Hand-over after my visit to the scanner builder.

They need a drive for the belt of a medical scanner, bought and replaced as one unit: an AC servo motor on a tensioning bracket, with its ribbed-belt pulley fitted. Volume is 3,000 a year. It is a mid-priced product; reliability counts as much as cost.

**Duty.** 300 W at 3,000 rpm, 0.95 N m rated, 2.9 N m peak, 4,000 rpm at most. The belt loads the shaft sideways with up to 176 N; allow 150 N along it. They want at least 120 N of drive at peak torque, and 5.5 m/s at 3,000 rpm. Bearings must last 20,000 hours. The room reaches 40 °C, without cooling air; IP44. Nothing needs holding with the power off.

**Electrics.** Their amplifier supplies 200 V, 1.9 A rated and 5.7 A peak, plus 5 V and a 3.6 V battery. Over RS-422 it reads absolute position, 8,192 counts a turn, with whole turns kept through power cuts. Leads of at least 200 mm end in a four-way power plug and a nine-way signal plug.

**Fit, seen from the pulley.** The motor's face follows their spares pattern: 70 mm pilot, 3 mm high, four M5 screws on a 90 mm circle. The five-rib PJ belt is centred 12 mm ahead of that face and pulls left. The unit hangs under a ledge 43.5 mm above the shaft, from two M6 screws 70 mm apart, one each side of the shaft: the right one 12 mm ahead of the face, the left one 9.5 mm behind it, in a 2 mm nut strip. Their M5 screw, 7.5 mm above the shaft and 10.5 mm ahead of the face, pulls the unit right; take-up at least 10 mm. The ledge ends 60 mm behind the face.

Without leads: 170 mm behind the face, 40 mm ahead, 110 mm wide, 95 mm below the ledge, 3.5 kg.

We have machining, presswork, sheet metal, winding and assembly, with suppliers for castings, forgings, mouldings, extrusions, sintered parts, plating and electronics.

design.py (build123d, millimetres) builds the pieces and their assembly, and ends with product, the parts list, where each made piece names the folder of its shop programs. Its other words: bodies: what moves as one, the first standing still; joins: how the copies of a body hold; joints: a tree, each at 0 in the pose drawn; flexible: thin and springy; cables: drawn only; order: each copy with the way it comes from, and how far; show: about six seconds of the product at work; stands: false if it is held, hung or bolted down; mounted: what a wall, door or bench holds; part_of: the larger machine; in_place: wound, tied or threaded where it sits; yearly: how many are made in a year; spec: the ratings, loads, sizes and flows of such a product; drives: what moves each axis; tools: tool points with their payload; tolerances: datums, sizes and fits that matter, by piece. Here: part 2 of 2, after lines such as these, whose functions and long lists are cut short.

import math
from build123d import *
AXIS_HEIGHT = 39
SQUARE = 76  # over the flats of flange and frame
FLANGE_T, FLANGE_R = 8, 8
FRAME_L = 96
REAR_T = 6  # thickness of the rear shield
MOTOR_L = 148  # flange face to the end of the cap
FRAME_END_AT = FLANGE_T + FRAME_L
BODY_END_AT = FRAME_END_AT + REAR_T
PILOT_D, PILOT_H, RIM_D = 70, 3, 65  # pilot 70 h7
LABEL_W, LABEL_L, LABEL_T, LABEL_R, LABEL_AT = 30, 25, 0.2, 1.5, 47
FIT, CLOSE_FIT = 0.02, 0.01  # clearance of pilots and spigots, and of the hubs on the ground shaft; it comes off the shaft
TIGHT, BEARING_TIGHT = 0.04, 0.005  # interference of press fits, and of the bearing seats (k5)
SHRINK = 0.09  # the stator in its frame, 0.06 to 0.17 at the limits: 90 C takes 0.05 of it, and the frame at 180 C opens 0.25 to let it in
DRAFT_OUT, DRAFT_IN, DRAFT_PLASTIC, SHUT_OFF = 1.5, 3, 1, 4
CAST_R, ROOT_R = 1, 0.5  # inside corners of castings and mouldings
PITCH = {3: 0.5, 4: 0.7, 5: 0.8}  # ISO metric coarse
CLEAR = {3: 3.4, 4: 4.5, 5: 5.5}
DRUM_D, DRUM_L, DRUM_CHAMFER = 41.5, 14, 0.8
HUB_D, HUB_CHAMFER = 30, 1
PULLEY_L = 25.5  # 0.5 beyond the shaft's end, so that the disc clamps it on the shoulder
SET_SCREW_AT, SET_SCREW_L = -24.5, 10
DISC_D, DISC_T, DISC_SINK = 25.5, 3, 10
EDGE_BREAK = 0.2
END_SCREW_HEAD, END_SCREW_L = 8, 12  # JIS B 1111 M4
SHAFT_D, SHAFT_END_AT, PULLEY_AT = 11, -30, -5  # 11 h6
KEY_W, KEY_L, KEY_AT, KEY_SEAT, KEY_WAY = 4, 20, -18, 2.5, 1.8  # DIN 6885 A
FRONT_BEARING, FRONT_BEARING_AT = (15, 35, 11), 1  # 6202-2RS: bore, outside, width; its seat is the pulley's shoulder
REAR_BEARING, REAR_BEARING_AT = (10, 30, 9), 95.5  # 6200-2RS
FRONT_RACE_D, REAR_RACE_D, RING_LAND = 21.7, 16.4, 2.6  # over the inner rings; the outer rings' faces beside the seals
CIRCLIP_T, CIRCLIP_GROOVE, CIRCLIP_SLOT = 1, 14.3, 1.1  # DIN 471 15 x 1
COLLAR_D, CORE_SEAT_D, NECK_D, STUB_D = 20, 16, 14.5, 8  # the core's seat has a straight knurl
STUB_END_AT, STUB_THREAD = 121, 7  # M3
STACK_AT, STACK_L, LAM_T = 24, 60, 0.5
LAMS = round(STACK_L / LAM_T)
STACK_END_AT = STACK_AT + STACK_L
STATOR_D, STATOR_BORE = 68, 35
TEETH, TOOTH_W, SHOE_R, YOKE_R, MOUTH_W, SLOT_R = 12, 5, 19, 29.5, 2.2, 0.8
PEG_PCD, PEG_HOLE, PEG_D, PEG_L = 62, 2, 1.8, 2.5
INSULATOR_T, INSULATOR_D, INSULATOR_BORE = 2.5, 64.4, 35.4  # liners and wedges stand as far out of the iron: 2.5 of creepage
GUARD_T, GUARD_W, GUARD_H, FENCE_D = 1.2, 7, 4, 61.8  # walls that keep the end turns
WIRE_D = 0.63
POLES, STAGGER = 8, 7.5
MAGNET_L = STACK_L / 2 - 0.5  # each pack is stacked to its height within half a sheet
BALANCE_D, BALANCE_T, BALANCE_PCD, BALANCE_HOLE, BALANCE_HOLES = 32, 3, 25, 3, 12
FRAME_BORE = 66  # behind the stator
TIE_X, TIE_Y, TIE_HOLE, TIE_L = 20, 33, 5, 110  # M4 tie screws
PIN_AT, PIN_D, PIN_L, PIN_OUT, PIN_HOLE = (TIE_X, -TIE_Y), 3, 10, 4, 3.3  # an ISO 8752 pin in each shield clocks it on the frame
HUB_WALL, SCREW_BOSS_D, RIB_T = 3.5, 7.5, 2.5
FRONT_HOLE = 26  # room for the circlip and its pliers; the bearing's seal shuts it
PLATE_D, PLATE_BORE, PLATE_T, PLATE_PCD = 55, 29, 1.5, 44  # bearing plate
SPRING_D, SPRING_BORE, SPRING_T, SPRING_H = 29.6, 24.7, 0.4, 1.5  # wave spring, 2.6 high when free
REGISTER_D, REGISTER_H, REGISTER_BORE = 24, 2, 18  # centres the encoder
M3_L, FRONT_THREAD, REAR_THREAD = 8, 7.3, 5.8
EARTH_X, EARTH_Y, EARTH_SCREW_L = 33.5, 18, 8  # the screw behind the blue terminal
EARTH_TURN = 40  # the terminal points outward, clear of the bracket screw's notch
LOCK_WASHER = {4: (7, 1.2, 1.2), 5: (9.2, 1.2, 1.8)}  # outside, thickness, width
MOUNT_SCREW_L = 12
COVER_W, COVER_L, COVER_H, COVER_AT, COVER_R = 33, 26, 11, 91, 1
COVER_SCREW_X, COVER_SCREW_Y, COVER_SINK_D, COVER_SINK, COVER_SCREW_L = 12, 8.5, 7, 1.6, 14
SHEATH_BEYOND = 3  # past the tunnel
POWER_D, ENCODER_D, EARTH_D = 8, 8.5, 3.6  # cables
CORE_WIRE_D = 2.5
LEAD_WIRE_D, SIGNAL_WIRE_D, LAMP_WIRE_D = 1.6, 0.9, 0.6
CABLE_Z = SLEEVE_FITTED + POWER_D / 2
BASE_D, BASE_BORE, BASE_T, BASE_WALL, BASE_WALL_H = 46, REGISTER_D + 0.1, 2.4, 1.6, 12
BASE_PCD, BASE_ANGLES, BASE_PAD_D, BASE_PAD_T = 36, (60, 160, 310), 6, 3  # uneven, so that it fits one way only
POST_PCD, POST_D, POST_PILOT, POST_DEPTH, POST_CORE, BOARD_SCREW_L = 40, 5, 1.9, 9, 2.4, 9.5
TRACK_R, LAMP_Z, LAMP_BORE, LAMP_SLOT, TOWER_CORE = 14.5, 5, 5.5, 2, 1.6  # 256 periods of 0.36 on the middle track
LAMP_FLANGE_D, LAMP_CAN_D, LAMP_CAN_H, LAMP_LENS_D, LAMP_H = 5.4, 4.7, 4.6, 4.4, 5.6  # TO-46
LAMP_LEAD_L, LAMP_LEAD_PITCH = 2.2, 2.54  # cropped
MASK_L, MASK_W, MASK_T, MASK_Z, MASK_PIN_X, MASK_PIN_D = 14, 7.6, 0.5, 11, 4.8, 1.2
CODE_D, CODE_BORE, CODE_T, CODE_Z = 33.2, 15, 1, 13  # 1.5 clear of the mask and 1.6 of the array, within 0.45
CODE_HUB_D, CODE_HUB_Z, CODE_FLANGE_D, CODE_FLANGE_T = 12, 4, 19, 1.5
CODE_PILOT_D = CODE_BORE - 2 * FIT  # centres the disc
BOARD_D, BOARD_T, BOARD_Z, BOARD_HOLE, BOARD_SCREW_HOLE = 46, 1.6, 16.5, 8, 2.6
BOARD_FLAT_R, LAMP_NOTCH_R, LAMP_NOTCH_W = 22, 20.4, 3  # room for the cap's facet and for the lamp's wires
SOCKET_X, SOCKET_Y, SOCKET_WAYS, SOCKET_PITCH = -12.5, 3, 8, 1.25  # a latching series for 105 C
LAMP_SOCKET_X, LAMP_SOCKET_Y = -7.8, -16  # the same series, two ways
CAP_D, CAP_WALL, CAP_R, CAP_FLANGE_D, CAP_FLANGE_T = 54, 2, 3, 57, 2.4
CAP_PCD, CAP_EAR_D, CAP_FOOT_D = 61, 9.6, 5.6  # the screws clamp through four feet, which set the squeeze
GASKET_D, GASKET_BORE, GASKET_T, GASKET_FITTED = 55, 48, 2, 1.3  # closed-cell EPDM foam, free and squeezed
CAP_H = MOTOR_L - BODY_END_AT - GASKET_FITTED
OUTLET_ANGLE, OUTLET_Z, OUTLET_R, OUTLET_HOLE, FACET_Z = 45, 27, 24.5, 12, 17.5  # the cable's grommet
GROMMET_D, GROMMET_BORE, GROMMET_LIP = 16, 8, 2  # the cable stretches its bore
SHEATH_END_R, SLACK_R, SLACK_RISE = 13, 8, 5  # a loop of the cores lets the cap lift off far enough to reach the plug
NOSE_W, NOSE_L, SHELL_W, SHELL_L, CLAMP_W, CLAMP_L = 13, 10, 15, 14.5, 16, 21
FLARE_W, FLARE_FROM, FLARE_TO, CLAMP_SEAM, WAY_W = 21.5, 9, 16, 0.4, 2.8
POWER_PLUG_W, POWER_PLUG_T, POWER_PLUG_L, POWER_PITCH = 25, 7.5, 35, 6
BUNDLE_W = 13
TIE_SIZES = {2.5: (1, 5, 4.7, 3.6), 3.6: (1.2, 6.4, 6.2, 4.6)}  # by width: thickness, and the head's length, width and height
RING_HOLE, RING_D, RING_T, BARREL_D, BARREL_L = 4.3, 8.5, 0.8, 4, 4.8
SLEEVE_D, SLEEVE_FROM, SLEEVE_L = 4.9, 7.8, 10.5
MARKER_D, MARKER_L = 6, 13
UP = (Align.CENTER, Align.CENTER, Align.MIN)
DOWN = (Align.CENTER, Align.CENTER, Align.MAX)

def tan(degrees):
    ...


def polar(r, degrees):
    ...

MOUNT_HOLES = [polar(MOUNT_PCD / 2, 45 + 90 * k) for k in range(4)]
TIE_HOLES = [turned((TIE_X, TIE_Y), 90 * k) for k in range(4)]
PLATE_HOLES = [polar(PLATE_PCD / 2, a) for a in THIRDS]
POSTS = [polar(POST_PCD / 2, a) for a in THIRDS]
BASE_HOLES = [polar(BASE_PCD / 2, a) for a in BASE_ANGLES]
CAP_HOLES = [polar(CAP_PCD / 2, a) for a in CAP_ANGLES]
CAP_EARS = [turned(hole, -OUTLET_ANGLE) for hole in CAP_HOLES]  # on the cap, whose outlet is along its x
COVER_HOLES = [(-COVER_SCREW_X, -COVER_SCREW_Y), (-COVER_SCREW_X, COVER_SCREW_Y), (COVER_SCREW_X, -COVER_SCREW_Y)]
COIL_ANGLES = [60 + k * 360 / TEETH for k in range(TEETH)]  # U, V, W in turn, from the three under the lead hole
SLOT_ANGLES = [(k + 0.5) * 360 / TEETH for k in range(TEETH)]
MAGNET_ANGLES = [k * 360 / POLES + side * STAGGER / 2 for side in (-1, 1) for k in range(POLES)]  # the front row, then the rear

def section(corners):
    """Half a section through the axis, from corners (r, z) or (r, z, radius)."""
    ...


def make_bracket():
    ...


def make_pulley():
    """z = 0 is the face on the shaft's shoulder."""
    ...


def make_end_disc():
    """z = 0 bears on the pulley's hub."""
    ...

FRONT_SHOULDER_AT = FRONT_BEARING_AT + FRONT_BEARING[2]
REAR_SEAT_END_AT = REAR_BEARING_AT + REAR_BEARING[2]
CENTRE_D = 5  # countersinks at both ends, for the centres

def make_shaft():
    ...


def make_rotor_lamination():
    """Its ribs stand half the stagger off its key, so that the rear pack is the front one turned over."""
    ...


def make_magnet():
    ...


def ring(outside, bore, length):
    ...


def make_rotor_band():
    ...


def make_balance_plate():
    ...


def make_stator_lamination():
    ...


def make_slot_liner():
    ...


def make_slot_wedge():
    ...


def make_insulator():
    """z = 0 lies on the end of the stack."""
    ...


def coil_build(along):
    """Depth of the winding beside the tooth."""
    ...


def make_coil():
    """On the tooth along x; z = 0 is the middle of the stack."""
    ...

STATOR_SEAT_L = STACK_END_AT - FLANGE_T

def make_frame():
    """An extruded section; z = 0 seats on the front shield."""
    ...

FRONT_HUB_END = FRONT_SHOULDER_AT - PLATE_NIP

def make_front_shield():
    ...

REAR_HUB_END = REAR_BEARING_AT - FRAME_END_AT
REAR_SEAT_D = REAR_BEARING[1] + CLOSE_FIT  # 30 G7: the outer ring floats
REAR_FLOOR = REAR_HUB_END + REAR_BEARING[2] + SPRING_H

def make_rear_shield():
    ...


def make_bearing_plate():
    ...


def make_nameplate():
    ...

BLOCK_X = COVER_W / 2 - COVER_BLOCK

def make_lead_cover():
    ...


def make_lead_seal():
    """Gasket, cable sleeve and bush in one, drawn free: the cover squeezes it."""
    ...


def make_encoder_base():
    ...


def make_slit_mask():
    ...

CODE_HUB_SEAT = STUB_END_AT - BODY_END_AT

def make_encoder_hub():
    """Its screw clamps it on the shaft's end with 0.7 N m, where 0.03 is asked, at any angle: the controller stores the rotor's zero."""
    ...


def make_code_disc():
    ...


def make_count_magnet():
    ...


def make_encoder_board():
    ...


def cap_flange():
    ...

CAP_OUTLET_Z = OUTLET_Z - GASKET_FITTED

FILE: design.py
def cap_body(wall):
    """The cap's skin, or with a wall its room: a drafted drum with a facet for the grommet."""
    r, top, lean = CAP_D / 2 - wall, CAP_H - wall, tan(DRAFT_PLASTIC)
    step = FACET_Z - GASKET_FITTED - wall + 0.5 * bool(wall)
    facet = lambda z: OUTLET_R - wall - lean * (z - CAP_OUTLET_Z)
    with BuildPart() as body:
        revolve(section([(0, 0), (r, 0), (r - lean * top, top, CAP_R - wall), (0, top)]), Axis.Z)
        extrude(section([(facet(step), step, ROOT_R + wall), (CAP_D, step), (CAP_D, CAP_H + 1), (facet(CAP_H + 1), CAP_H + 1)]), CAP_D, both=True, mode=Mode.SUBTRACT)
    return body.part


def make_encoder_cap():
    """z = 0 lies on the gasket."""
    with BuildPart() as cap:
        add(cap_body(0))
        extrude(cap_flange(), CAP_FLANGE_T)
        fillet(cap.edges().filter_by(lambda e: abs((e @ 0.5).Z - CAP_FLANGE_T) < 0.01 and math.hypot(*tuple(e @ 0.5)[:2]) < CAP_D / 2 + 0.1), ROOT_R)
        add(cap_body(CAP_WALL), mode=Mode.SUBTRACT)
        with Locations(*CAP_EARS):
            Cylinder(CAP_FOOT_D / 2, GASKET_FITTED, align=DOWN)
            Hole(CLEAR[3] / 2)
        with BuildSketch(Plane.YZ):
            with Locations((0, CAP_OUTLET_Z)):
                Circle(OUTLET_HOLE / 2)
        extrude(amount=CAP_D, mode=Mode.SUBTRACT)
    return cap.part


def make_cap_gasket():
    """Drawn free: the cap squeezes it, and centres it between its feet."""
    return ring(GASKET_D, GASKET_BORE, GASKET_T)


TIE_SHANK_D, TIE_THREAD, TIE_HEAD_D, TIE_HEAD_H, TIE_KEY, TIE_SOCKET = 3.55, 14, 7, 4, 3, 2.2


def make_tie_screw():
    """M4 through bolt with a rolled thread; z = 0 is the underside of the head."""
    shank, head, tip = TIE_SHANK_D / 2, TIE_HEAD_D / 2, -TIE_L
    with BuildPart() as screw:
        revolve(section([(0, tip), (2, tip), (2, tip + TIE_THREAD), (shank, tip + TIE_THREAD), (shank, 0), (head, 0), (head, TIE_HEAD_H - 0.4), (head - 0.4, TIE_HEAD_H), (0, TIE_HEAD_H)]), Axis.Z)
        with BuildSketch(Plane.XY.offset(TIE_HEAD_H)):
            RegularPolygon(TIE_KEY / 2, 6, major_radius=False)
        extrude(amount=-TIE_SOCKET, mode=Mode.SUBTRACT)
    return screw.part


# ======== Standard parts
def make_hub_screw():
    """ISO 4762 M3."""
    d, length, head, key = 3, M3_L, 5.5, 2.5
    with BuildPart() as screw:
        Cylinder(head / 2, d, align=UP)
        Cylinder(d / 2, length, align=DOWN)
        chamfer(screw.edges().group_by(Axis.Z)[0] + screw.edges().group_by(Axis.Z)[-1], 0.1 * d)
        with BuildSketch(Plane.XY.offset(d)):
            RegularPolygon(key / 2, 6, major_radius=False)
        extrude(amount=-0.55 * d, mode=Mode.SUBTRACT)
    return screw.part


def cross_recess(d):
    """A Phillips recess from z = 0 down."""
    with BuildPart() as recess:
        with BuildSketch():
            Rectangle(d, 0.22 * d)
            Rectangle(0.22 * d, d)
            Rectangle(0.4 * d, 0.4 * d, rotation=45)
        extrude(amount=-0.5 * d)
        Cone(0.15 * d, 0.53 * d, 0.5 * d, align=DOWN, mode=Mode.INTERSECT)
    return recess.part


def pan_screw(d, length):
    """ISO 7045, or ISO 7049 for the 2.2 tapping screw."""
    head, high = {2.2: (4.2, 1.8), 3: (5.6, 2.4), 4: (8, 3.1), 5: (9.5, 3.7)}[d]
    with BuildPart() as screw:
        revolve(section([(0, -length), (0.38 * d, -length), (d / 2, 0.12 * d - length), (d / 2, 0), (head / 2, 0), (head / 2, high, 0.55 * high), (0, high)]), Axis.Z)
        with Locations((0, 0, high)):
            add(cross_recess(d), mode=Mode.SUBTRACT)
    return screw.part


def make_end_screw():
    """JIS B 1111 M4; z = 0 is the top of the head."""
    with BuildPart() as screw:
        revolve(section([(0, 0), (END_SCREW_HEAD / 2, 0), (END_SCREW_HEAD / 2, -0.2), (2, 1.8 - END_SCREW_HEAD / 2), (2, 0.4 - END_SCREW_L), (1.6, -END_SCREW_L), (0, -END_SCREW_L)]), Axis.Z)
        add(cross_recess(4), mode=Mode.SUBTRACT)
    return screw.part


def make_set_screw():
    with BuildPart() as screw:
        Cylinder(5 / 2, SET_SCREW_L, align=DOWN)
        chamfer(screw.edges().filter_by(GeomType.CIRCLE), 0.55)
        with BuildSketch():
            RegularPolygon(2.5 / 2, 6, major_radius=False)
        extrude(amount=-3, mode=Mode.SUBTRACT)
    return screw.part


def lock_washer(size):
    outside, thick, wide = LOCK_WASHER[size]
    with BuildPart() as washer:
        Cylinder(outside / 2, thick, align=UP)
        Hole(outside / 2 - wide)
        with Locations(Location((outside / 2, 0, thick / 2), (30, 0, 0))):
            Box(outside / 2, 0.3, 4 * thick, mode=Mode.SUBTRACT)
    return washer.part


def bearing_rings(bore, outside, width, race):
    """The inner ring, and the outer ring with its two seals."""
    with BuildPart() as outer:
        Cylinder(outside / 2, width, align=UP)
        chamfer(outer.edges().filter_by(GeomType.CIRCLE), 0.3)
        Hole(race / 2 + 0.05)
        with Locations((0, 0, 0), (0, 0, width)):
            Cylinder(outside / 2 - RING_LAND, 0.6, mode=Mode.SUBTRACT)
    return ring(race, bore, width), outer.part


def make_key():
    with BuildPart() as key:
        with BuildSketch():
            SlotOverall(KEY_L, KEY_W)
        extrude(amount=KEY_W)
        chamfer(key.edges().group_by(Axis.Z)[0] + key.edges().group_by(Axis.Z)[-1], EDGE_BREAK)
    return key.part


def make_shield_pin():
    wall, slot = 0.6, 0.36
    with BuildPart() as pin:
        Cylinder(PIN_D / 2, PIN_L, align=UP)
        chamfer(pin.edges().filter_by(GeomType.CIRCLE), wall / 2)
        Hole(PIN_D / 2 - wall)
        Box(slot, PIN_D, PIN_L, align=(Align.CENTER, Align.MAX, Align.MIN), mode=Mode.SUBTRACT)
    return pin.part


def make_circlip():
    inner, lug, back, wide, gap, eye = CIRCLIP_GROOVE / 2, 3.6, 2.2, 3.4, 3.3, 1.7
    across = (gap + wide) / 2
    with BuildPart() as clip:
        with BuildSketch():
            with Locations((0, 0.2 * back)):
                Circle(inner + 0.8 * back)
            with Locations((-across, -0.6 * inner), (across, -0.6 * inner)):
                Rectangle(wide, inner + lug, align=(Align.CENTER, Align.MAX))
            Circle(inner + lug, mode=Mode.INTERSECT)
            Circle(inner, mode=Mode.SUBTRACT)
            Rectangle(gap, inner + 2 * lug, align=(Align.CENTER, Align.MAX), mode=Mode.SUBTRACT)
            down = math.sqrt((inner + lug - eye) ** 2 - across**2)
            with Locations((-across, -down), (across, -down)):
                Circle(eye / 2, mode=Mode.SUBTRACT)
        extrude(amount=CIRCLIP_T)
    return clip.part


def make_wave_spring():
    wave = (SPRING_H - SPRING_T) / 2
    rims = [Edge.make_spline([(*polar(d / 2, a), wave + polar(wave, 3 * a)[0]) for a in range(0, 360, 10)], periodic=True) for d in (SPRING_BORE, SPRING_D)]
    with BuildPart() as spring:
        extrude(Face.make_surface_from_curves(*rims), SPRING_T, dir=(0, 0, 1))
    return spring.part


def make_lamp():
    """A point source at the focus of the lens that shuts its can; its leads lie along y."""
    flange, can, lens = LAMP_FLANGE_D / 2, LAMP_CAN_D / 2, LAMP_LENS_D / 2
    with BuildPart() as lamp:
        with BuildSketch(Plane.XZ):
            with BuildLine():
                Polyline((0, LAMP_H), (0, 0), (flange, 0), (flange, 0.5), (can, 0.5), (can, LAMP_CAN_H), (lens, LAMP_CAN_H))
                TangentArc((0, LAMP_H), (lens, LAMP_CAN_H), tangent=(1, 0))
            make_face()
        revolve(axis=Axis.Z)
        with GridLocations(0, LAMP_LEAD_PITCH, 1, 2):
            Cylinder(0.225, LAMP_LEAD_L, align=DOWN)
    return lamp.part


def make_grommet():
    """z = 0 is the cap's outer face."""
    hole, lip, bore = OUTLET_HOLE / 2, GROMMET_D / 2, GROMMET_BORE / 2
    inside = -CAP_WALL - GROMMET_LIP
    with BuildPart() as grommet:
        revolve(section([(bore, GROMMET_LIP, 0.4), (lip, GROMMET_LIP, 0.8), (lip, 0, 0.8), (hole, 0), (hole, -CAP_WALL), (lip, -CAP_WALL, 0.8), (lip, inside, 0.8), (bore, inside, 0.4)]), Axis.Z)
    return grommet.part


SOCKET_W, SOCKET_H, SOCKET_WALL, BOARD_PLUG_H = 4.25, 4.2, 0.6, 5.7


def plug_length(ways):
    return (ways + 1) * SOCKET_PITCH


def board_socket(ways):
    with BuildPart() as socket:
        Box(SOCKET_W, plug_length(ways) + 2, SOCKET_H, align=UP)
        with Locations((0, 0, 1)):
            Box(SOCKET_W - 2 * SOCKET_WALL, plug_length(ways), SOCKET_H, align=UP, mode=Mode.SUBTRACT)
        with Locations((SOCKET_W / 2, 0, 1)):
            Box(2, 2, SOCKET_H, align=UP, mode=Mode.SUBTRACT)  # keyway
    return socket.part


def board_plug(ways):
    with BuildPart() as plug:
        Box(SOCKET_W - 2 * SOCKET_WALL + TIGHT, plug_length(ways), BOARD_PLUG_H, align=UP)  # the contacts grip it
        with Locations((SOCKET_W / 2 - SOCKET_WALL, 0, 0)):
            Box(2 * SOCKET_WALL, 2, BOARD_PLUG_H, align=UP)  # key
    return plug.part


def make_encoder_plug():
    """Nine-way housing in its cable clamp; the cable enters at z = 0."""
    with BuildPart() as plug:
        half = [(CLAMP_W / 2, 0, 1), (CLAMP_W / 2, FLARE_FROM, 3), (FLARE_W / 2, FLARE_TO, 3), (FLARE_W / 2, CLAMP_L, 0.5)]
        extrude(section(half + [(-x, z, r) for x, z, r in reversed(half)]), CLAMP_W / 2, both=True)
        with GridLocations(0, CLAMP_W, 1, 2):
            Box(CLAMP_SEAM, 2 * CLAMP_SEAM, CLAMP_L, align=UP, mode=Mode.SUBTRACT)  # where the clamp's halves meet
        with BuildSketch(Plane.XY.offset(CLAMP_L)):
            RectangleRounded(SHELL_W, SHELL_W, 1)
        extrude(amount=SHELL_L)
        with Locations((0, 0, CLAMP_L + SHELL_L)):
            Box(NOSE_W, NOSE_W, NOSE_L, align=UP)
        with Locations((0, 0, CLAMP_L + SHELL_L + NOSE_L)):
            with GridLocations(NOSE_W / 3, NOSE_W / 3, 3, 3):
                Box(WAY_W, WAY_W, NOSE_L, align=DOWN, mode=Mode.SUBTRACT)  # the nine ways
            with GridLocations(NOSE_W / 3, NOSE_W, 2, 2):
                Box(1, 1.2, NOSE_L, align=DOWN, mode=Mode.SUBTRACT)  # keying grooves
    return plug.part


def make_power_plug():
    """Four ways in a row; the wires enter at z = 0."""
    with BuildPart() as plug:
        with BuildSketch():
            RectangleRounded(POWER_PLUG_W, POWER_PLUG_T, 1)
        extrude(amount=0.6 * POWER_PLUG_L)
        with GridLocations(POWER_PITCH, 0, 4, 1):
            Cylinder(POWER_PITCH / 2 - 0.3, POWER_PLUG_L, align=UP)
        with Locations((0, 0, POWER_PLUG_L)):
            with GridLocations(POWER_PITCH, 0, 4, 1):
                Cylinder(1.3, 8, align=DOWN, mode=Mode.SUBTRACT)
        with Locations(*[(side * (POWER_PLUG_W / 2 + 0.5), 0, 0.4 * POWER_PLUG_L) for side in (-1, 1)]):
            Box(1.6, 4, 0.5 * POWER_PLUG_L, align=UP)  # latches
    return plug.part


def cable_tie(strap, length, width):
    """Drawn closed round an oval bundle along z, with its head at -x and the tail cut off."""
    thick, head_l, head_w, head_h = TIE_SIZES[strap]
    with BuildPart() as tie:
        with BuildSketch():
            RectangleRounded(length + 2 * thick, width + 2 * thick, width / 2 + thick - 0.1)
            RectangleRounded(length, width, width / 2 - 0.1, mode=Mode.SUBTRACT)
        extrude(amount=strap / 2, both=True)
        with BuildSketch():
            with Locations((-(length + head_h) / 2 - 0.1, 0)):
                RectangleRounded(head_h, head_l, 1)
        extrude(amount=head_w / 2, both=True)
    return tie.part


def make_earth_terminal():
    """The ring lies on z = 0; the wire leaves along x."""
    with BuildPart() as terminal:
        with BuildSketch():
            Circle(RING_D / 2)
            with Locations((SLEEVE_FROM / 2 - 0.1, 0)):
                Rectangle(SLEEVE_FROM - 0.2, 0.85 * BARREL_D)
            Circle(RING_HOLE / 2, mode=Mode.SUBTRACT)
        extrude(amount=RING_T)
        with BuildSketch(Plane.YZ.offset(SLEEVE_FROM - 0.8)):
            with Locations((0, BARREL_D / 2)):
                Circle(BARREL_D / 2)
                Circle(BARREL_D / 2 - RING_T, mode=Mode.SUBTRACT)
        extrude(amount=BARREL_L)
    return terminal.part


def make_terminal_sleeve():
    with BuildPart() as sleeve:
        with BuildSketch(Plane.YZ.offset(SLEEVE_FROM)):
            with Locations((0, BARREL_D / 2)):
                Circle(SLEEVE_D / 2)
                Circle(BARREL_D / 2 + 0.03, mode=Mode.SUBTRACT)
        extrude(amount=SLEEVE_L)
        fillet(sleeve.edges().filter_by(GeomType.CIRCLE).group_by(Axis.X)[-1].sort_by(SortBy.RADIUS)[-1], 0.2)
    return sleeve.part


# ======== Places
MOTOR = Plane((0, 0, AXIS_HEIGHT), x_dir=(-1, 0, 0), z_dir=(0, 1, 0)).location
TOP = AXIS_HEIGHT + SQUARE / 2
FLIP = Rot(0, 180, 0)
COVER = Pos(0, COVER_AT, TOP)
OUTLET = MOTOR * Pos(0, 0, BODY_END_AT + OUTLET_Z) * Rot(0, 0, OUTLET_ANGLE) * Rot(0, 90, 0)
EARTH = MOTOR * Pos(EARTH_X, EARTH_Y, BODY_END_AT) * Rot(0, 0, EARTH_TURN)
BOARD_TOP_AT = BODY_END_AT + BOARD_Z + BOARD_T
BOARD_SOCKET = MOTOR * Pos(SOCKET_X, SOCKET_Y, BOARD_TOP_AT)
LAMP_SOCKET = MOTOR * Pos(LAMP_SOCKET_X, LAMP_SOCKET_Y, BOARD_TOP_AT) * Rot(0, 0, -90)


def at(behind, x=0, y=0, turn=0):
    """A place that far behind the flange face."""
    return MOTOR * Pos(x, y, behind) * Rot(0, 0, turn)


def along(point, way, across=(1, 0, 0)):
    """A place on the harness, with z along the cable."""
    way, across = Vector(way).normalized(), Vector(across)
    return Plane(point, x_dir=across - way * across.dot(way), z_dir=way).location


ENCODER_PLUG = along((46.3, 140.6, 65), (-0.53, 0.51, 0.68), (0.85, 0.33, 0.41))
POWER_PLUG = along((52, 161.5, 70), (-0.86, 0.41, 0.31), (0.34, 0, 0.94))
MARKER = along((17, 90, 119), (0.82, 0.22, -0.53))
UPPER_TIE = along((38.8, 97.9, 106.1), (0.67, 0.28, -0.69), (0.6, 0.36, 0.72))
LOWER_TIE = along((62.6, 101.8, 69.5), (0.02, 0.65, -0.76), (0.9, -0.36, -0.25))
STRAIN_TIE = OUTLET * Pos(0, 0, OUTLET_R - CAP_WALL - GROMMET_LIP - 3.2) * Rot(0, 0, 90)
POWER_WAY = [(-31.5, 90.5, 87), (-40, 89, 100), (-38, 87, 116), (-26.5, 87, 127), (-9.5, 89, 131), (8, 92, 129.5), (24, 95, 122.5), (37.5, 98, 110.5), (50.5, 105.5, 96)]
POWER_END = along((60.5, 118, 79.5), (0.39, 0.57, -0.72))
CORE_WAYS = [[(65, 132.5, 72.5), (64.5, 149, 73)], [(66, 131.5, 68.5), (63, 149, 64.5)], [(63, 132, 69.5), (62.5, 149, 68)]]
ENCODER_WAY = [(-31, 138, 73.5), (-38.5, 138, 89.5), (-37.5, 135, 107.5), (-28.5, 130, 124), (-16, 125, 136), (0.5, 119, 140.5), (21.5, 113.5, 136), (41, 107.5, 124),
               (54.2, 99.3, 108), (61.4, 94, 90), (64.4, 98.4, 72.7), (63.8, 109.2, 61.6), (59, 121, 56.8), (52.5, 132.5, 58.5)]
EARTH_WAY = [(-53, 110.8, 83), (-48.5, 106.5, 97), (-39.5, 101, 108), (-30, 95, 115), (-21, 88, 121), (-8, 86, 124.5), (6, 87.5, 123.5), (17, 90, 119), (27.5, 93, 112), (36, 96, 104.5),
             (44.5, 97.5, 95.5), (52.5, 97.5, 83.5), (58.3, 104.4, 70), (56, 124, 64.5), (58.5, 144, 60.5)]

if __name__ == "__main__":
    stator_lamination, rotor_lamination = make_stator_lamination(), make_rotor_lamination()
    liner, wedge, insulator, coil = make_slot_liner(), make_slot_wedge(), make_insulator(), make_coil()
    magnet, balance_plate, shield_pin = make_magnet(), make_balance_plate(), make_shield_pin()
    front_inner, front_outer = bearing_rings(*FRONT_BEARING, FRONT_RACE_D)
    rear_inner, rear_outer = bearing_rings(*REAR_BEARING, REAR_RACE_D)
    m3_screw, cover_screw, board_screw = pan_screw(3, M3_L), pan_screw(3, COVER_SCREW_L), pan_screw(2.2, BOARD_SCREW_L)
    tie_screw, mount_screw, washer_4, washer_5 = make_tie_screw(), pan_screw(5, MOUNT_SCREW_L), lock_washer(4), lock_washer(5)
    loop_tie = cable_tie(2.5, BUNDLE_W, ENCODER_D)
    lock_t = LOCK_WASHER[4][1]
    assembly = Compound(children=[
        at(FLANGE_T) * make_frame(),  # Frame-1
        at(0) * make_front_shield(),  # Front shield-1
        at(FRAME_END_AT) * make_rear_shield(),  # Rear shield-1
        *[at(s, *PIN_AT) * shield_pin for s in (FLANGE_T + PIN_OUT - PIN_L, FRAME_END_AT - PIN_OUT)],  # Shield pin
        *[at(BODY_END_AT, x, y) * washer_4 for x, y in TIE_HOLES],  # Lock washer M4
        *[at(BODY_END_AT + lock_t, x, y) * tie_screw for x, y in TIE_HOLES],  # Tie screw
        *[at(STACK_AT + k * LAM_T) * stator_lamination for k in range(LAMS)],  # Stator lamination
        *[at(STACK_AT - INSULATOR_T, turn=a) * liner for a in SLOT_ANGLES],  # Slot liner
        *[at(STACK_AT - INSULATOR_T, turn=a) * wedge for a in SLOT_ANGLES],  # Slot wedge
        at(STACK_AT) * Rot(180, 0, 0) * insulator,  # Insulator-1
        at(STACK_END_AT) * insulator,  # Insulator-2
        *[at(STACK_AT + STACK_L / 2, turn=a) * coil for a in COIL_ANGLES],  # Stator coil
        at(0) * make_shaft(),  # Shaft-1
        *[at(s) * balance_plate for s in (STACK_AT - BALANCE_T, STACK_END_AT)],  # Balance plate
        *[end * Pos(0, 0, k * LAM_T) * rotor_lamination for end in (at(STACK_AT), at(STACK_END_AT) * FLIP) for k in range(LAMS // 2)],  # Rotor lamination
        *[at(STACK_AT if k < POLES else STACK_END_AT - MAGNET_L, turn=a) * magnet for k, a in enumerate(MAGNET_ANGLES)],  # Rotor magnet
        at(STACK_AT) * make_rotor_band(),  # Rotor band-1
        at(FRONT_BEARING_AT) * front_inner,  # Front bearing inner ring-1
        at(FRONT_BEARING_AT) * front_outer,  # Front bearing outer ring-1
        at(FRONT_BEARING_AT - CIRCLIP_T) * make_circlip(),  # Circlip-1
        at(FRONT_SHOULDER_AT) * make_bearing_plate(),  # Bearing plate-1
        *[at(FRONT_SHOULDER_AT + PLATE_T, x, y) * m3_screw for x, y in PLATE_HOLES],  # Plate screw, thread lock
        at(REAR_BEARING_AT) * rear_inner,  # Rear bearing inner ring-1
        at(REAR_BEARING_AT) * rear_outer,  # Rear bearing outer ring-1
        at(REAR_SEAT_END_AT) * make_wave_spring(),  # Wave spring-1
        at(BODY_END_AT) * make_encoder_base(),  # Encoder base-1
        *[at(BODY_END_AT + BASE_PAD_T, x, y) * m3_screw for x, y in BASE_HOLES],  # Base screw, thread lock
        at(BODY_END_AT + LAMP_Z, 0, -TRACK_R) * make_lamp(),  # Encoder lamp-1
        at(BODY_END_AT + MASK_Z, 0, -TRACK_R) * make_slit_mask(),  # Slit mask-1
        at(BODY_END_AT) * make_encoder_hub(),  # Encoder hub-1
        at(BODY_END_AT + CODE_Z) * make_code_disc(),  # Encoder disc-1
        at(BODY_END_AT + CODE_Z) * make_count_magnet(),  # Count magnet-1
        at(BODY_END_AT + CODE_Z) * make_hub_screw(),  # Hub screw, thread lock-1
        at(BODY_END_AT + BOARD_Z) * make_encoder_board(),  # Encoder board-1
        *[at(BOARD_TOP_AT, x, y) * board_screw for x, y in POSTS],  # Board screw
        BOARD_SOCKET * board_socket(SOCKET_WAYS),  # Board socket-1
        BOARD_SOCKET * Pos(0, 0, 1) * board_plug(SOCKET_WAYS),  # Board plug-1
        LAMP_SOCKET * board_socket(2),  # Lamp socket-1
        LAMP_SOCKET * Pos(0, 0, 1) * board_plug(2),  # Lamp plug-1
        at(BODY_END_AT) * make_cap_gasket(),  # Cap gasket-1
        at(BODY_END_AT + GASKET_FITTED, turn=OUTLET_ANGLE) * make_encoder_cap(),  # Encoder cap-1
        *[at(BODY_END_AT + GASKET_FITTED + CAP_FLANGE_T, x, y) * m3_screw for x, y in CAP_HOLES],  # Cap screw, thread lock
        OUTLET * Pos(0, 0, OUTLET_R) * Rot(0, -DRAFT_PLASTIC, 0) * make_grommet(),  # Grommet-1
        STRAIN_TIE * cable_tie(3.6, ENCODER_D, ENCODER_D),  # Strain relief tie-1
        COVER * make_lead_seal(),  # Lead seal-1
        COVER * make_lead_cover(),  # Lead cover-1
        *[COVER * Pos(x, y, COVER_H - COVER_SINK) * cover_screw for x, y in COVER_HOLES],  # Cover screw, thread lock
        Pos(0, LABEL_AT, TOP) * make_nameplate(),  # Nameplate-1
        EARTH * make_earth_terminal(),  # Earth terminal-1
        EARTH * make_terminal_sleeve(),  # Terminal sleeve-1
        at(BODY_END_AT + RING_T, EARTH_X, EARTH_Y) * ring(9, 4.3, 0.8),  # Earth washer-1
        at(BODY_END_AT + RING_T + 0.8, EARTH_X, EARTH_Y) * washer_4,  # Lock washer M4-5
        at(BODY_END_AT + RING_T + 0.8 + lock_t, EARTH_X, EARTH_Y) * pan_screw(4, EARTH_SCREW_L),  # Earth screw-1
        ENCODER_PLUG * make_encoder_plug(),  # Encoder plug-1
        POWER_PLUG * make_power_plug(),  # Power plug-1
        MARKER * ring(MARKER_D, EARTH_D, MARKER_L),  # Marker sleeve-1
        *[place * loop_tie for place in (UPPER_TIE, LOWER_TIE)],  # Cable tie
        at(0) * FLIP * make_bracket(),  # Bracket-1
        *[at(FLANGE_T, x, y) * washer_5 for x, y in MOUNT_HOLES],  # Lock washer M5
        *[at(FLANGE_T + LOCK_WASHER[5][1], x, y) * mount_screw for x, y in MOUNT_HOLES],  # Bracket screw
        Pos(0, KEY_AT, AXIS_HEIGHT + SHAFT_D / 2 - KEY_SEAT) * Rot(0, 0, 90) * make_key(),  # Key-1
        at(PULLEY_AT) * make_pulley(),  # Pulley-1
        Pos(0, SET_SCREW_AT, AXIS_HEIGHT + SHAFT_D / 2 - KEY_SEAT + KEY_W + SET_SCREW_L) * make_set_screw(),  # Set screw, thread lock-1
        at(PULLEY_AT - PULLEY_L) * FLIP * make_end_disc(),  # End disc-1
        at(PULLEY_AT - PULLEY_L - DISC_T + (DISC_SINK - END_SCREW_HEAD) / 2 - 0.2, turn=8) * FLIP * make_end_screw(),  # End screw, thread lock-1
    ])


# ======== The product
def copies(name, count):
    return [f"{name}-{k + 1}" for k in range(count)]


def spot(place, x=0, y=0, z=0):
    return [round(v, 2) for v in (place * Pos(x, y, z)).position]


def heading(place, x=0, y=0, z=1):
    return [round(v, 3) for v in ((place * Pos(x, y, z)).position - place.position).normalized()]


def cable(d, finish, *points):
    """points: a place, or a place and the way the cable runs there."""
    return {"d": d, "finish": finish, "through": [["frame", *p] if len(p) == 2 else ["frame", list(p)] for p in points]}


def made(folder, material, finish, **more):
    return {"folder": folder, "material": material, "finish": finish, **more}


def thread(size, start, end, male=False):
    return {"male": male, "d": size, "pitch": PITCH[size], "from": list(start), "to": list(end)}


def round_fit(d, z, size, **more):
    """Limits of a diameter about the axis, on the size as drawn."""
    return {"at": [0, -d / 2, z], "size": size, "ra": 1.6, **more}


def face_fit(r, z, place):
    """Limits of a face's distance from the first datum."""
    return {"at": [0, -r, z], "place": place}


def limits(seat, register, *features):
    """seat and register: (r, z) on the two datums."""
    return {"general": "ISO 2768-mK", "datums": [[0, -r, z] for r, z in (seat, register)], "features": list(features)}


def put(names, way, travel):
    return {"put": [names] if isinstance(names, str) else names, "from": list(way), "travel": travel}


FRONT, REAR, ABOVE = (0, -1, 0), (0, 1, 0), (0, 0, 1)
TOP_RPM = 4000
YELLOW_ZINC, MOTOR_GREY = "#b89a5a zinc steel", "#55585a paint"
FRONT_BEARING_TYPE = "deep groove ball bearing 6202-2RS, 15 x 35 x 11, sealed, low-bleed urea grease for life, 120 C"
REAR_BEARING_TYPE = "deep groove ball bearing 6200-2RS, 10 x 30 x 9, sealed, low-bleed urea grease for life, 120 C"

STATOR_STACK, ROTOR_STACK = copies("Stator lamination", LAMS), copies("Rotor lamination", LAMS)
PACKS = {"front pack": ROTOR_STACK[:LAMS // 2], "rear pack": ROTOR_STACK[LAMS // 2:]}
LINERS, WEDGES, COILS, MAGNETS = copies("Slot liner", TEETH), copies("Slot wedge", TEETH), copies("Stator coil", TEETH), copies("Rotor magnet", 2 * POLES)

STAR_R, LINK_R, LINK_PITCH, LEAD_R = 21, 22.5, 1.5, 27.5  # the star point, each phase's links and the leads keep to a circle of their own
COIL_START, COIL_FINISH = -3, 3  # degrees off the tooth's middle
LEAD_WAYS = [  # in the bush, under it, and the way the lead meets its coil
    [(1.6, 96.4, 77), (-2, 97.3, 67), (-0.7, -0.7, -0.3)], [(1.5, 93.8, 78), (2.6, 94, 71), (-0.5, -0.7, -0.5)], [(2.5, 91.6, 77.5), (6, 93.6, 69.5), (0.7, -0.5, -0.5)]]
PHASE_COLOURS = ("red", "white", "black")
SIGNAL_COLOURS = ("red", "black", "orange", "blue", "white", "green", "yellow", "grey")  # P5, LG, BAT, MR, MRR, MDR, MD, shield


def end_turn(r, angle):
    return spot(at(STACK_END_AT + INSULATOR_T + coil_build(r)), *polar(r, angle))


def link(r, start, end):
    """Winding wire from one coil to another, laid round behind the end turns."""
    place, steps = at(STACK_END_AT + INSULATOR_T + GUARD_H + 1.5), round((end - start - 24) / 15)
    angles = [start + 12 + (end - start - 24) * k / steps for k in range(steps + 1)] if steps else [(start + end) / 2]
    bow = [(spot(place, *polar(r, a)), heading(place, *polar(1, a + 90), 0)) for a in angles]
    return cable(WIRE_D, "copper", (end_turn(r, start), REAR), *bow, (end_turn(r, end), FRONT))


def phase_lead(k):
    """From the power cable's core under the lead cover, through the frame, to the start of the phase's first coil."""
    # The sleeved crimps at both its ends are left out
    *points, way = LEAD_WAYS[k]
    return cable(LEAD_WIRE_D, PHASE_COLOURS[k] + " plastic", (spot(COVER, SHEATH_BEYOND - BLOCK_X, (1 - k) * (LEAD_WIRE_D + 0.2), CABLE_Z), (1, 0, 0)), *points, (end_turn(LEAD_R, COIL_ANGLES[k]), way))


def power_core(k):
    """From the end of the sheath, round to the plug."""
    x, y = polar(0.6 * CORE_WIRE_D, 120 * k - 60)
    way = (1.5, -0.5, 0.5)[k] * POWER_PITCH
    return cable(CORE_WIRE_D, PHASE_COLOURS[k] + " plastic", (spot(POWER_END, x, y), heading(POWER_END)), *CORE_WAYS[k], (spot(POWER_PLUG, way), heading(POWER_PLUG)))


def signal_core(k):
    """From the end of the sheath, once round under the cap's roof, and down into the plug."""
    offset = (k - (SOCKET_WAYS - 1) / 2) * SOCKET_PITCH
    centre = at(BODY_END_AT + OUTLET_Z, SOCKET_Y + SLACK_R * tan(OUTLET_ANGLE / 2), SOCKET_Y - SLACK_R)
    loop = [(spot(centre, *polar(SLACK_R + 0.8 * offset, a), SLACK_RISE * n / 7), heading(centre, *polar(1, a + 90), 0.1)) for n, a in enumerate(range(OUTLET_ANGLE + 90, 451, 45))]
    return cable(SIGNAL_WIRE_D, SIGNAL_COLOURS[k] + " plastic", (spot(OUTLET, 0, 0.75 * offset, SHEATH_END_R), heading(OUTLET, z=-1)), *loop,
                 (spot(at(BODY_END_AT + OUTLET_Z + SLACK_RISE), SOCKET_X + 7, SOCKET_Y + offset), heading(MOTOR, -1, 0, 0)), (spot(BOARD_SOCKET, 0, offset, 1 + BOARD_PLUG_H), FRONT))


def lamp_wire(k):
    """From the lamp's lead, up past the disc and through the board's notch, and over into its plug."""
    side, top = 2 * k - 1, 1 + BOARD_PLUG_H
    x, y = side * 0.55, -LAMP_NOTCH_R
    over = spot(at(BOARD_TOP_AT + top + 4 + side * 0.6), LAMP_SOCKET_X / 2, (LAMP_SOCKET_Y + y) / 2)
    return cable(LAMP_WIRE_D, ("black", "red")[k] + " plastic", (spot(at(BODY_END_AT + LAMP_Z - LAMP_LEAD_L + 0.4), x, side * LAMP_LEAD_PITCH / 2 - TRACK_R), (0, 0, -1)),
                 (spot(at(BODY_END_AT + LAMP_Z + 2), x, y), REAR), (spot(at(BOARD_TOP_AT + top), x, y), REAR), over, (spot(LAMP_SOCKET, 0, -side * SOCKET_PITCH / 2, top), FRONT))


CABLES = [
    cable(POWER_D, "black rubber", (spot(COVER, SHEATH_BEYOND - BLOCK_X, 0, CABLE_Z), (-1, 0, 0)), (spot(COVER, -COVER_W / 2, 0, CABLE_Z), (-1, 0, 0)), *POWER_WAY, (spot(POWER_END), heading(POWER_END))),
    cable(ENCODER_D, "black rubber", (spot(OUTLET, z=SHEATH_END_R), heading(OUTLET)), (spot(OUTLET, z=OUTLET_R + GROMMET_LIP), heading(OUTLET)), *ENCODER_WAY,
          (spot(ENCODER_PLUG), heading(ENCODER_PLUG))),
    cable(EARTH_D, "#1f7a52 plastic", (spot(EARTH, SLEEVE_FROM + 4, 0, BARREL_D / 2), heading(EARTH, 1, 0, 0)),
          (spot(EARTH, SLEEVE_FROM + SLEEVE_L, 0, BARREL_D / 2), heading(EARTH, 1, 0, 0)), *EARTH_WAY,
          (spot(POWER_PLUG, -1.5 * POWER_PITCH), heading(POWER_PLUG))),
    *[power_core(k) for k in range(3)],
    *[phase_lead(k) for k in range(3)],
    *[link(LINK_R + k % 3 * LINK_PITCH, COIL_ANGLES[k] + COIL_FINISH, COIL_ANGLES[k + 3] + COIL_START) for k in range(TEETH - 3)],  # four coils in series
    *[link(STAR_R, COIL_ANGLES[k] + COIL_FINISH, COIL_ANGLES[k + 1] + COIL_FINISH) for k in (TEETH - 3, TEETH - 2)],  # the star point
    *[signal_core(k) for k in range(SOCKET_WAYS)],
    *[lamp_wire(k) for k in range(2)],
]

product = {
    "name": "AC servo motor HA-FF33 with bracket and belt pulley",
    "yearly": 3000,
    "part_of": "medical scanner's belt drive",
    "stands": False,
    "mounted": ["Bracket-1"],
    "pieces": {
        "Frame": made("frame", "aluminium 6063-T6", MOTOR_GREY),
        "Front shield": made("front_shield", "aluminium A380", "#625e5b paint", threads=[thread(4, (x, y, FLANGE_T), (x, y, 0)) for x, y in TIE_HOLES]),
        "Rear shield": made("rear_shield", "aluminium A380", MOTOR_GREY),
        "Stator lamination": made("stator_lamination", "electrical steel M400-50A", "steel"),
        "Slot liner": made("slot_liner", "PET", "#efe9d8 plastic"),
        "Slot wedge": made("slot_wedge", "PET", "#efe9d8 plastic"),
        "Insulator": made("insulator", "PBT-GF30 V0", "black plastic"),
        "Shaft": made("shaft", "steel C45", "bright steel"),
        "Balance plate": made("balance_plate", "brass C360", "brass"),
        "Rotor lamination": made("rotor_lamination", "electrical steel M400-50A", "steel"),
        "Bearing plate": made("bearing_plate", "spring steel", "blackened steel"),
        "Encoder base": made("encoder_base", "PBT-GF30", "black plastic"),
        "Slit mask": made("slit_mask", "stainless steel 304", "stainless steel"),
        "Encoder hub": made("encoder_hub", "aluminium 6061-T6", "aluminium"),
        "Encoder board": made("encoder_board", "FR4", "green"),
        "Cap gasket": made("cap_gasket", "foam", "black rubber"),
        "Encoder cap": made("encoder_cap", "PBT-GF30 V0", "black plastic"),
        "Lead seal": made("lead_seal", "rubber NBR", "black rubber"),
        "Lead cover": made("lead_cover", "PBT-GF30 V0", "#4c4f51 plastic"),
        "Nameplate": made("nameplate", "PET", "#c9cacc plastic"),
        "Bracket": made("bracket", "steel DC01", YELLOW_ZINC),
        "Pulley": made("pulley", "free-cutting steel 11SMnPb30", YELLOW_ZINC),
        "End disc": made("end_disc", "free-cutting steel 11SMnPb30", YELLOW_ZINC),
        "Tie screw": made("tie_screw", "bolt steel 23MnB4", "zinc steel", threads=[thread(4, (0, 0, -TIE_L), (0, 0, TIE_THREAD - TIE_L), male=True)]),
        # Only the wire and the tape are bought: the maker winds coils and band in place
        "Stator coil": {"bought": "enamelled copper winding wire 0.63 mm, class B, 45 turns", "material": "copper", "finish": "copper", "grams": 19},
        "Rotor magnet": {"bought": "NdFeB arc magnet N38SH, 29.5 x 10 x 2.7, nickel plated", "material": "NdFeB", "finish": "nickel", "grams": 5},
        "Rotor band": {"bought": "glass banding tape in epoxy, 0.25 mm", "material": "glass fibre", "finish": "#c8c08a plastic", "grams": 3},
        "Front bearing inner ring": {"bought": FRONT_BEARING_TYPE, "material": "bearing steel 100Cr6", "finish": "bright steel", "grams": 15},
        "Front bearing outer ring": {"bought": FRONT_BEARING_TYPE, "material": "bearing steel 100Cr6", "finish": "bright steel", "grams": 30},
        "Rear bearing inner ring": {"bought": REAR_BEARING_TYPE, "material": "bearing steel 100Cr6", "finish": "bright steel", "grams": 9},
        "Rear bearing outer ring": {"bought": REAR_BEARING_TYPE, "material": "bearing steel 100Cr6", "finish": "bright steel", "grams": 23},
        "Circlip": {"bought": "shaft circlip DIN 471 15 x 1, groove 14.3 x 1.1", "material": "spring steel", "finish": "blackened spring steel", "grams": 0.72},
        "Wave spring": {"bought": "wave spring washer for bearing 6200, 29.6 x 24.7 x 0.4, 45 N", "material": "spring steel", "finish": "bright steel", "grams": 0.66, "flexible": True},
        "Key": {"bought": "parallel key DIN6885 A 4 x 4 x 20, steel C45", "material": "steel C45", "finish": "bright steel", "grams": 2.4},
        "Shield pin": {"bought": "slotted spring pin ISO 8752 3 x 10, heavy duty, 6.32 kN", "material": "spring steel", "finish": "oiled spring steel", "grams": 0.33, "flexible": True},
        "Bracket screw": {"bought": "ISO7045 M5x12", "finish": YELLOW_ZINC},
        "Hub screw, thread lock": {"bought": "ISO4762 M3x8", "finish": "stainless steel"},  # A2, since it stands in the magnet
        "Plate screw, thread lock": {"bought": "ISO7045 M3x8"},
        "Base screw, thread lock": {"bought": "ISO7045 M3x8"},
        "Cap screw, thread lock": {"bought": "ISO7045 M3x8"},
        "Cover screw, thread lock": {"bought": "ISO7045 M3x14", "finish": MOTOR_GREY},  # it also seals the holes through the frame
        "Earth screw": {"bought": "ISO7045 M4x8"},
        "Board screw": {"bought": "TAPPING 2.2x9.5"},
        "Set screw, thread lock": {"bought": "ISO4026 M5x10", "finish": "bright steel"},
        "End screw, thread lock": {"bought": "countersunk cross-head screw JIS B 1111 M4 x 12", "material": "steel", "finish": "bright steel", "grams": 1.3,
                                   "threads": [thread(4, (0, 0, -2.2), (0, 0, -END_SCREW_L), male=True)]},
        "Earth washer": {"bought": "ISO7089 M4"},
        "Lock washer M4": {"bought": "spring lock washer M4, DIN 7980, square section, 4.1 x 7 x 1.2", "material": "spring steel", "finish": "zinc steel", "grams": 0.2},
        "Lock washer M5": {"bought": "spring lock washer M5, DIN 127 B, 5.1 x 9.2 x 1.2", "material": "spring steel", "finish": "zinc steel", "grams": 0.4},
        "Encoder lamp": {"bought": "infrared point-source encoder LED with collimating lens, TO-46, 850 nm, 1.5 V 50 mA, 0.08 W, to 125 C", "material": "steel", "finish": "nickel", "grams": 0.35},
        "Encoder disc": {"bought": "absolute optical encoder code disc 33.2 x 15 x 1, chrome on glass, nonius tracks of 256, 255 and 240 periods", "material": "glass", "finish": "clear", "grams": 1.7},
        "Count magnet": {"bought": "ring magnet 12 x 6 x 2, magnetised across, neodymium N35SH, 150 C", "material": "neodymium magnet", "finish": "nickel", "grams": 1.27},
        "Board socket": {"bought": "latching wire-to-board socket, upright, 1.25 mm pitch, 8 ways, 1 A, to 105 C", "material": "PA6", "finish": "#e8e2cc plastic", "grams": 0.3},
        "Board plug": {"bought": "latching wire-to-board plug, 1.25 mm pitch, 8 ways, 1 A, to 105 C", "material": "PBT", "finish": "white plastic", "grams": 0.2},
        "Lamp socket": {"bought": "latching wire-to-board socket, upright, 1.25 mm pitch, 2 ways, 1 A, to 105 C", "material": "PA6", "finish": "#e8e2cc plastic", "grams": 0.12},
        "Lamp plug": {"bought": "latching wire-to-board plug, 1.25 mm pitch, 2 ways, 1 A, to 105 C", "material": "PBT", "finish": "white plastic", "grams": 0.07},
        "Grommet": {"bought": "rubber grommet for a 12 mm hole, 12 x 8, 2 mm panel", "material": "rubber", "finish": "black rubber", "grams": 0.95, "flexible": True},
        "Encoder plug": {"bought": "9-way signal connector plug with cable clamp", "material": "PA6", "finish": "black plastic", "grams": 11},
        "Power plug": {"bought": "4-way power connector plug, 600 V 9 A", "material": "PA6", "finish": "#e6dcae plastic", "grams": 6},
        "Earth terminal": {"bought": "crimp ring terminal M4, blue, 1.5-2.5 mm2", "material": "copper, tinned", "finish": "tin", "grams": 0.74},
        "Terminal sleeve": {"bought": "crimp ring terminal M4, blue, 1.5-2.5 mm2", "material": "pvc", "finish": "#17468c plastic", "grams": 0.09},
        "Marker sleeve": {"bought": "wire marker sleeve 6 x 13", "material": "pvc", "finish": "white plastic", "grams": 0.3},
        "Cable tie": {"bought": "cable tie 2.5 x 100, nylon, 80 N", "material": "pa66", "finish": "natural white nylon", "grams": 0.3, "flexible": True},
        "Strain relief tie": {"bought": "cable tie 3.6 x 140, nylon, 180 N", "material": "pa66", "finish": "natural white nylon", "grams": 0.4, "flexible": True},
    },
    "bodies": {
        "frame": ["Frame-1"],
        "rotor": ["Shaft-1", *ROTOR_STACK, *MAGNETS, "Rotor band-1", *copies("Balance plate", 2), "Front bearing inner ring-1", "Rear bearing inner ring-1", "Circlip-1",
                  "Encoder hub-1", "Encoder disc-1", "Count magnet-1", "Hub screw, thread lock-1",
                  "Key-1", "Pulley-1", "Set screw, thread lock-1", "End disc-1", "End screw, thread lock-1"],
    },
    "joints": [{"name": "shaft", "type": "hinge", "on": "frame", "moves": "rotor", "at": [0, 0, AXIS_HEIGHT], "axis": list(FRONT)}],
    "drives": [{"joint": "shaft", "by": ["Stator coil-1", "Rotor band-1"], "rated": 0.95, "peak": 2.9, "speed": TOP_RPM * 6, "brake": False}],
    "tools": [{"on": "Pulley-1", "at": [0, PULLEY_AT - DRUM_L / 2, AXIS_HEIGHT], "payload_kg": 18}],
    "joins": [
        *[[a, b, "weld"] for a, b in zip(STATOR_STACK, STATOR_STACK[1:])],
        *[[lamination, "Frame-1", "press"] for lamination in STATOR_STACK],  # shrunk in
        ["Shield pin-1", "Front shield-1", "press"],
        ["Shield pin-2", "Rear shield-1", "press"],
        *[[a, b, "glue"] for pack in PACKS.values() for a, b in zip(pack, pack[1:])],  # the strip's bonding varnish, baked on a keyed mandrel
        *[[copy, "Shaft-1", "press"] for copy in [*ROTOR_STACK, *copies("Balance plate", 2), "Front bearing inner ring-1", "Rear bearing inner ring-1"]],
        *[[copy, f"Balance plate-{k // POLES + 1}", "glue"] for k, copy in enumerate(MAGNETS)],
        *[["Rotor band-1", copy, "glue"] for copy in MAGNETS],
        *[[copy, "Insulator-2", "glue"] for copy in COILS],  # this and the next two are the winding's varnish
        *[[liner, coil, "glue"] for liner, coil in zip(LINERS[2:] + LINERS[:2], COILS)],
        *[[wedge, liner, "glue"] for wedge, liner in zip(WEDGES, LINERS)],
        ["Encoder lamp-1", "Encoder base-1", "glue"],
        ["Slit mask-1", "Encoder base-1", "glue"],
        ["Encoder disc-1", "Encoder hub-1", "glue"],
        ["Count magnet-1", "Encoder hub-1", "glue"],
        *[[f"{name} socket-1", "Encoder board-1", "solder"] for name in ("Board", "Lamp")],
        *[[f"{name} plug-1", f"{name} socket-1", "press"] for name in ("Board", "Lamp")],  # held by their contacts and by a latch that isn't drawn
        ["Nameplate-1", "Frame-1", "glue"],
    ],
    # Motor rail: the host's 400 W amplifier, 200 V, 1.9 A rated and 5.7 A peak; power plug (9 A), cores U red, V white, W black, to the three coil strings in star.
    # Earth: the power plug's fourth way, by the green and yellow wire, to a screw of its own on a bare seat of the rear shield.
    # Encoder rail: the amplifier's 5 V, 0.1 A, limited there; encoder plug, cable, board socket; the board feeds the lamp through its two-way plug.
    # Battery rail: the amplifier's 3.6 V cell, about 10 uA, in the same cable; while the 5 V is off, the controller and two magnetic latches count whole turns, at any speed.
    # The angle within the turn is read afresh from the disc's three tracks at each request: 256 periods x 32 steps = 8,192 counts.
    # Position: RS-422 pairs MR/MRR (request) and MD/MDR (data), in the same cable. No brake or fan; the host's stop button drops the amplifier's contactor.
    "cables": CABLES,
    "order": [
        {"group": "stator", "steps": [
            {"put": STATOR_STACK[:1]},
            *[put(copy, REAR, 5) for copy in STATOR_STACK[1:]],
            put("Insulator-1", FRONT, 10), put("Insulator-2", REAR, 10),
            put(LINERS, REAR, 75),
            {"put": COILS, "in_place": "wound"},
            put(WEDGES, REAR, 75)]},
        {"group": "front pack", "steps": [{"put": PACKS["front pack"][:1]}, *[put(copy, REAR, 5) for copy in PACKS["front pack"][1:]]]},
        {"group": "rear pack", "steps": [{"put": PACKS["rear pack"][:1]}, *[put(copy, FRONT, 5) for copy in PACKS["rear pack"][1:]]]},
        {"group": "rotor", "steps": [
            {"put": ["Shaft-1"]},
            put("Balance plate-1", REAR, 105), put("@front pack", REAR, 100), put("@rear pack", REAR, 70), put("Balance plate-2", REAR, 45),
            *[put(copy, heading(MOTOR, *polar(1, a), 0), 10) for copy, a in zip(MAGNETS, MAGNET_ANGLES)],
            {"put": ["Rotor band-1"], "in_place": "wound"},
            put(["Rear bearing inner ring-1", "Rear bearing outer ring-1"], REAR, 30)]},  # pressed by its inner ring, with the shaft's collar on the anvil
        {"group": "front end", "steps": [
            {"put": ["Front shield-1"]}, put("Shield pin-1", REAR, 10),
            put(["Front bearing inner ring-1", "Front bearing outer ring-1"], REAR, 15),
            put("Bearing plate-1", REAR, 10), put(copies("Plate screw, thread lock", 3), REAR, 12),
            put("@rotor", REAR, 50), {"put": ["Circlip-1"], "in_place": "opened"}]},
        {"group": "rear end", "steps": [{"put": ["Rear shield-1"]}, put("Shield pin-2", FRONT, 10)]},
        {"put": ["Frame-1"]},
        put("@stator", FRONT, 85), put("@front end", FRONT, 120),
        put("Wave spring-1", REAR, 20), put("@rear end", REAR, 30),
        put(copies("Lock washer M4", 4), REAR, 5), put(copies("Tie screw", 4), REAR, TIE_L + 5),
        put("Encoder base-1", REAR, 15), put(copies("Base screw, thread lock", 3), REAR, 25),
        put("Encoder lamp-1", REAR, 15), put("Slit mask-1", REAR, 10),
        {"group": "code wheel", "steps": [{"put": ["Encoder hub-1"]}, put("Encoder disc-1", REAR, 5), put("Count magnet-1", REAR, 5)]},
        put("@code wheel", REAR, 15), put("Hub screw, thread lock-1", REAR, 12),
        {"group": "board", "steps": [{"put": ["Encoder board-1"]}, put(["Board socket-1", "Lamp socket-1"], REAR, 5)]},
        put("@board", REAR, 10), put(copies("Board screw", 3), REAR, 10), put(["Lamp plug-1", "Board plug-1"], REAR, 10),
        put("Cap gasket-1", REAR, 30),
        {"group": "cap", "steps": [{"put": ["Encoder cap-1"]}, put("Grommet-1", heading(OUTLET), 10), {"put": ["Strain relief tie-1"], "in_place": "tied"}]},
        put("@cap", REAR, 30), put(copies("Cap screw, thread lock", 4), REAR, 45),
        put("Lead seal-1", ABOVE, 10), put("Lead cover-1", ABOVE, 15), put(copies("Cover screw, thread lock", 3), ABOVE, 20),
        put("Nameplate-1", ABOVE, 5),
        put("Bracket-1", FRONT, 55), put(copies("Lock washer M5", 4), REAR, MOTOR_L), put(copies("Bracket screw", 4), REAR, MOTOR_L),
        put(["Earth terminal-1", "Terminal sleeve-1"], REAR, 10), put("Earth washer-1", REAR, 5), put("Lock washer M4-5", REAR, 5), put("Earth screw-1", REAR, 12),
        put("Key-1", ABOVE, 5), put("Pulley-1", FRONT, 30), put("End disc-1", FRONT, 5), put("End screw, thread lock-1", FRONT, 15), put("Set screw, thread lock-1", ABOVE, 12),
        {"put": ["Marker sleeve-1"], "in_place": "threaded"},
        put("Encoder plug-1", heading(ENCODER_PLUG), 40), put("Power plug-1", heading(POWER_PLUG), 40),
        {"put": copies("Cable tie", 2), "in_place": "tied"},
    ],
    # The faces' limits hold the code disc's height within 0.45, and the wave spring's room within 0.35.
    "tolerances": {
        "Shaft": limits(((COLLAR_D + FRONT_BEARING[0]) / 4, FRONT_SHOULDER_AT), (FRONT_BEARING[0] / 2, FRONT_BEARING_AT + 2),
                        round_fit(SHAFT_D - CLOSE_FIT, KEY_AT, [0, CLOSE_FIT], position=0.02, ra=0.8),  # 11 h6
                        round_fit(FRONT_BEARING[0], FRONT_BEARING_AT + 2, "js5", ra=0.8),  # k5
                        round_fit(CORE_SEAT_D + TIGHT, STACK_AT + STACK_L / 2, "js7", position=0.03),  # before knurling
                        round_fit(REAR_BEARING[0], REAR_SEAT_END_AT - 2, "js5", position=0.02, ra=0.8),  # k5
                        round_fit(STUB_D - CLOSE_FIT, STUB_END_AT - 3, "js6", position=0.01, ra=0.8),
                        face_fit((NECK_D + REAR_BEARING[0]) / 4, REAR_BEARING_AT, 0.05), face_fit((STUB_D + CENTRE_D) / 4, STUB_END_AT, 0.05)),
        "Front shield": limits(((SQUARE + STATOR_D) / 4, FLANGE_T), ((STATOR_D - FIT) / 2, FLANGE_T + 1),
                               round_fit(STATOR_D - FIT, FLANGE_T + 1, "js6"),
                               round_fit(PILOT_D - FIT, -PILOT_H / 2, [-0.01, FIT], position=0.04),  # 70 h7
                               round_fit(FRONT_BEARING[1], FRONT_BEARING_AT + 2, "H7", position=0.02),
                               face_fit((FRONT_BEARING[1] + FRONT_HOLE) / 4, FRONT_BEARING_AT, 0.025), face_fit((FRONT_BEARING[1] + HUB_WALL) / 2, FRONT_HUB_END, 0.025)),
        "Frame": limits(((SQUARE + STATOR_D) / 4, 0), (STATOR_D / 2, STATOR_SEAT_L / 2),
                        round_fit(STATOR_D, STATOR_SEAT_L / 2, "H6"), round_fit(FRAME_BORE, FRAME_L - 2, "H7", position=0.03),
                        face_fit((SQUARE + FRAME_BORE) / 4, FRAME_L, 0.05)),
        "Rear shield": limits(((SQUARE + FRAME_BORE) / 4, 0), ((FRAME_BORE - FIT) / 2, -1),
                              round_fit(FRAME_BORE - FIT, -1, "js6"),
                              round_fit(REAR_SEAT_D, REAR_HUB_END + 4, [-0.003, 0.018], position=0.02),  # 30 G7
                              round_fit(REGISTER_D - FIT, REAR_T + 1, "js7", position=0.04),
                              face_fit((REAR_BEARING[1] + REGISTER_BORE) / 4, REAR_FLOOR, 0.05), face_fit(BASE_D / 2, REAR_T, 0.05)),
        "Stator lamination": limits((PEG_PCD / 2, 0), ((STATOR_D + SHRINK) / 2, LAM_T / 2),
                                    round_fit(STATOR_D + SHRINK, LAM_T / 2, [-0.01, 0.08]), round_fit(STATOR_BORE, LAM_T / 2, "H10", position=0.08)),
        "Encoder hub": limits(((STUB_D + CLEAR[3]) / 4, CODE_HUB_SEAT), (STUB_D / 2, CODE_HUB_Z + 3),
                              round_fit(STUB_D, CODE_HUB_Z + 3, "H7"), round_fit(CODE_PILOT_D, CODE_Z + CODE_T / 2, "js7", position=0.02),
                              face_fit((CODE_FLANGE_D + CODE_BORE) / 4, CODE_Z, 0.05)),
        "Encoder base": {"datums": [[0, -BASE_PCD / 2, 0]], "features": [{"at": [x + POST_D / 3, y, BOARD_Z], "place": 0.1} for x, y in POSTS]},
        "Pulley": limits((DRUM_D / 4, 0), (SHAFT_D / 2, -DRUM_L), round_fit(SHAFT_D, -DRUM_L, "H7"), face_fit(HUB_D / 3, -PULLEY_L, 0.1)),
    },
    "show": [
        {"move": {"shaft": 90}, "seconds": 1},
        {"move": {"shaft": 1080}, "seconds": 2.5},
        {"move": {"shaft": -360}, "seconds": 2},
        {"move": {"shaft": 0}, "seconds": 1},
    ],
    "spec": {"grams": 2970, "volts": 200, "watts": 300, "ip": 44, "rpm": TOP_RPM, "ambient": 90,
             "mates": [["Front shield-1", "PCD 90"]],
             "loads": [{"on": "Pulley-1", "newtons": 176, "way": [-1, 0, 0]}, {"joint": "shaft", "newton_metres": 2.9}]},
}
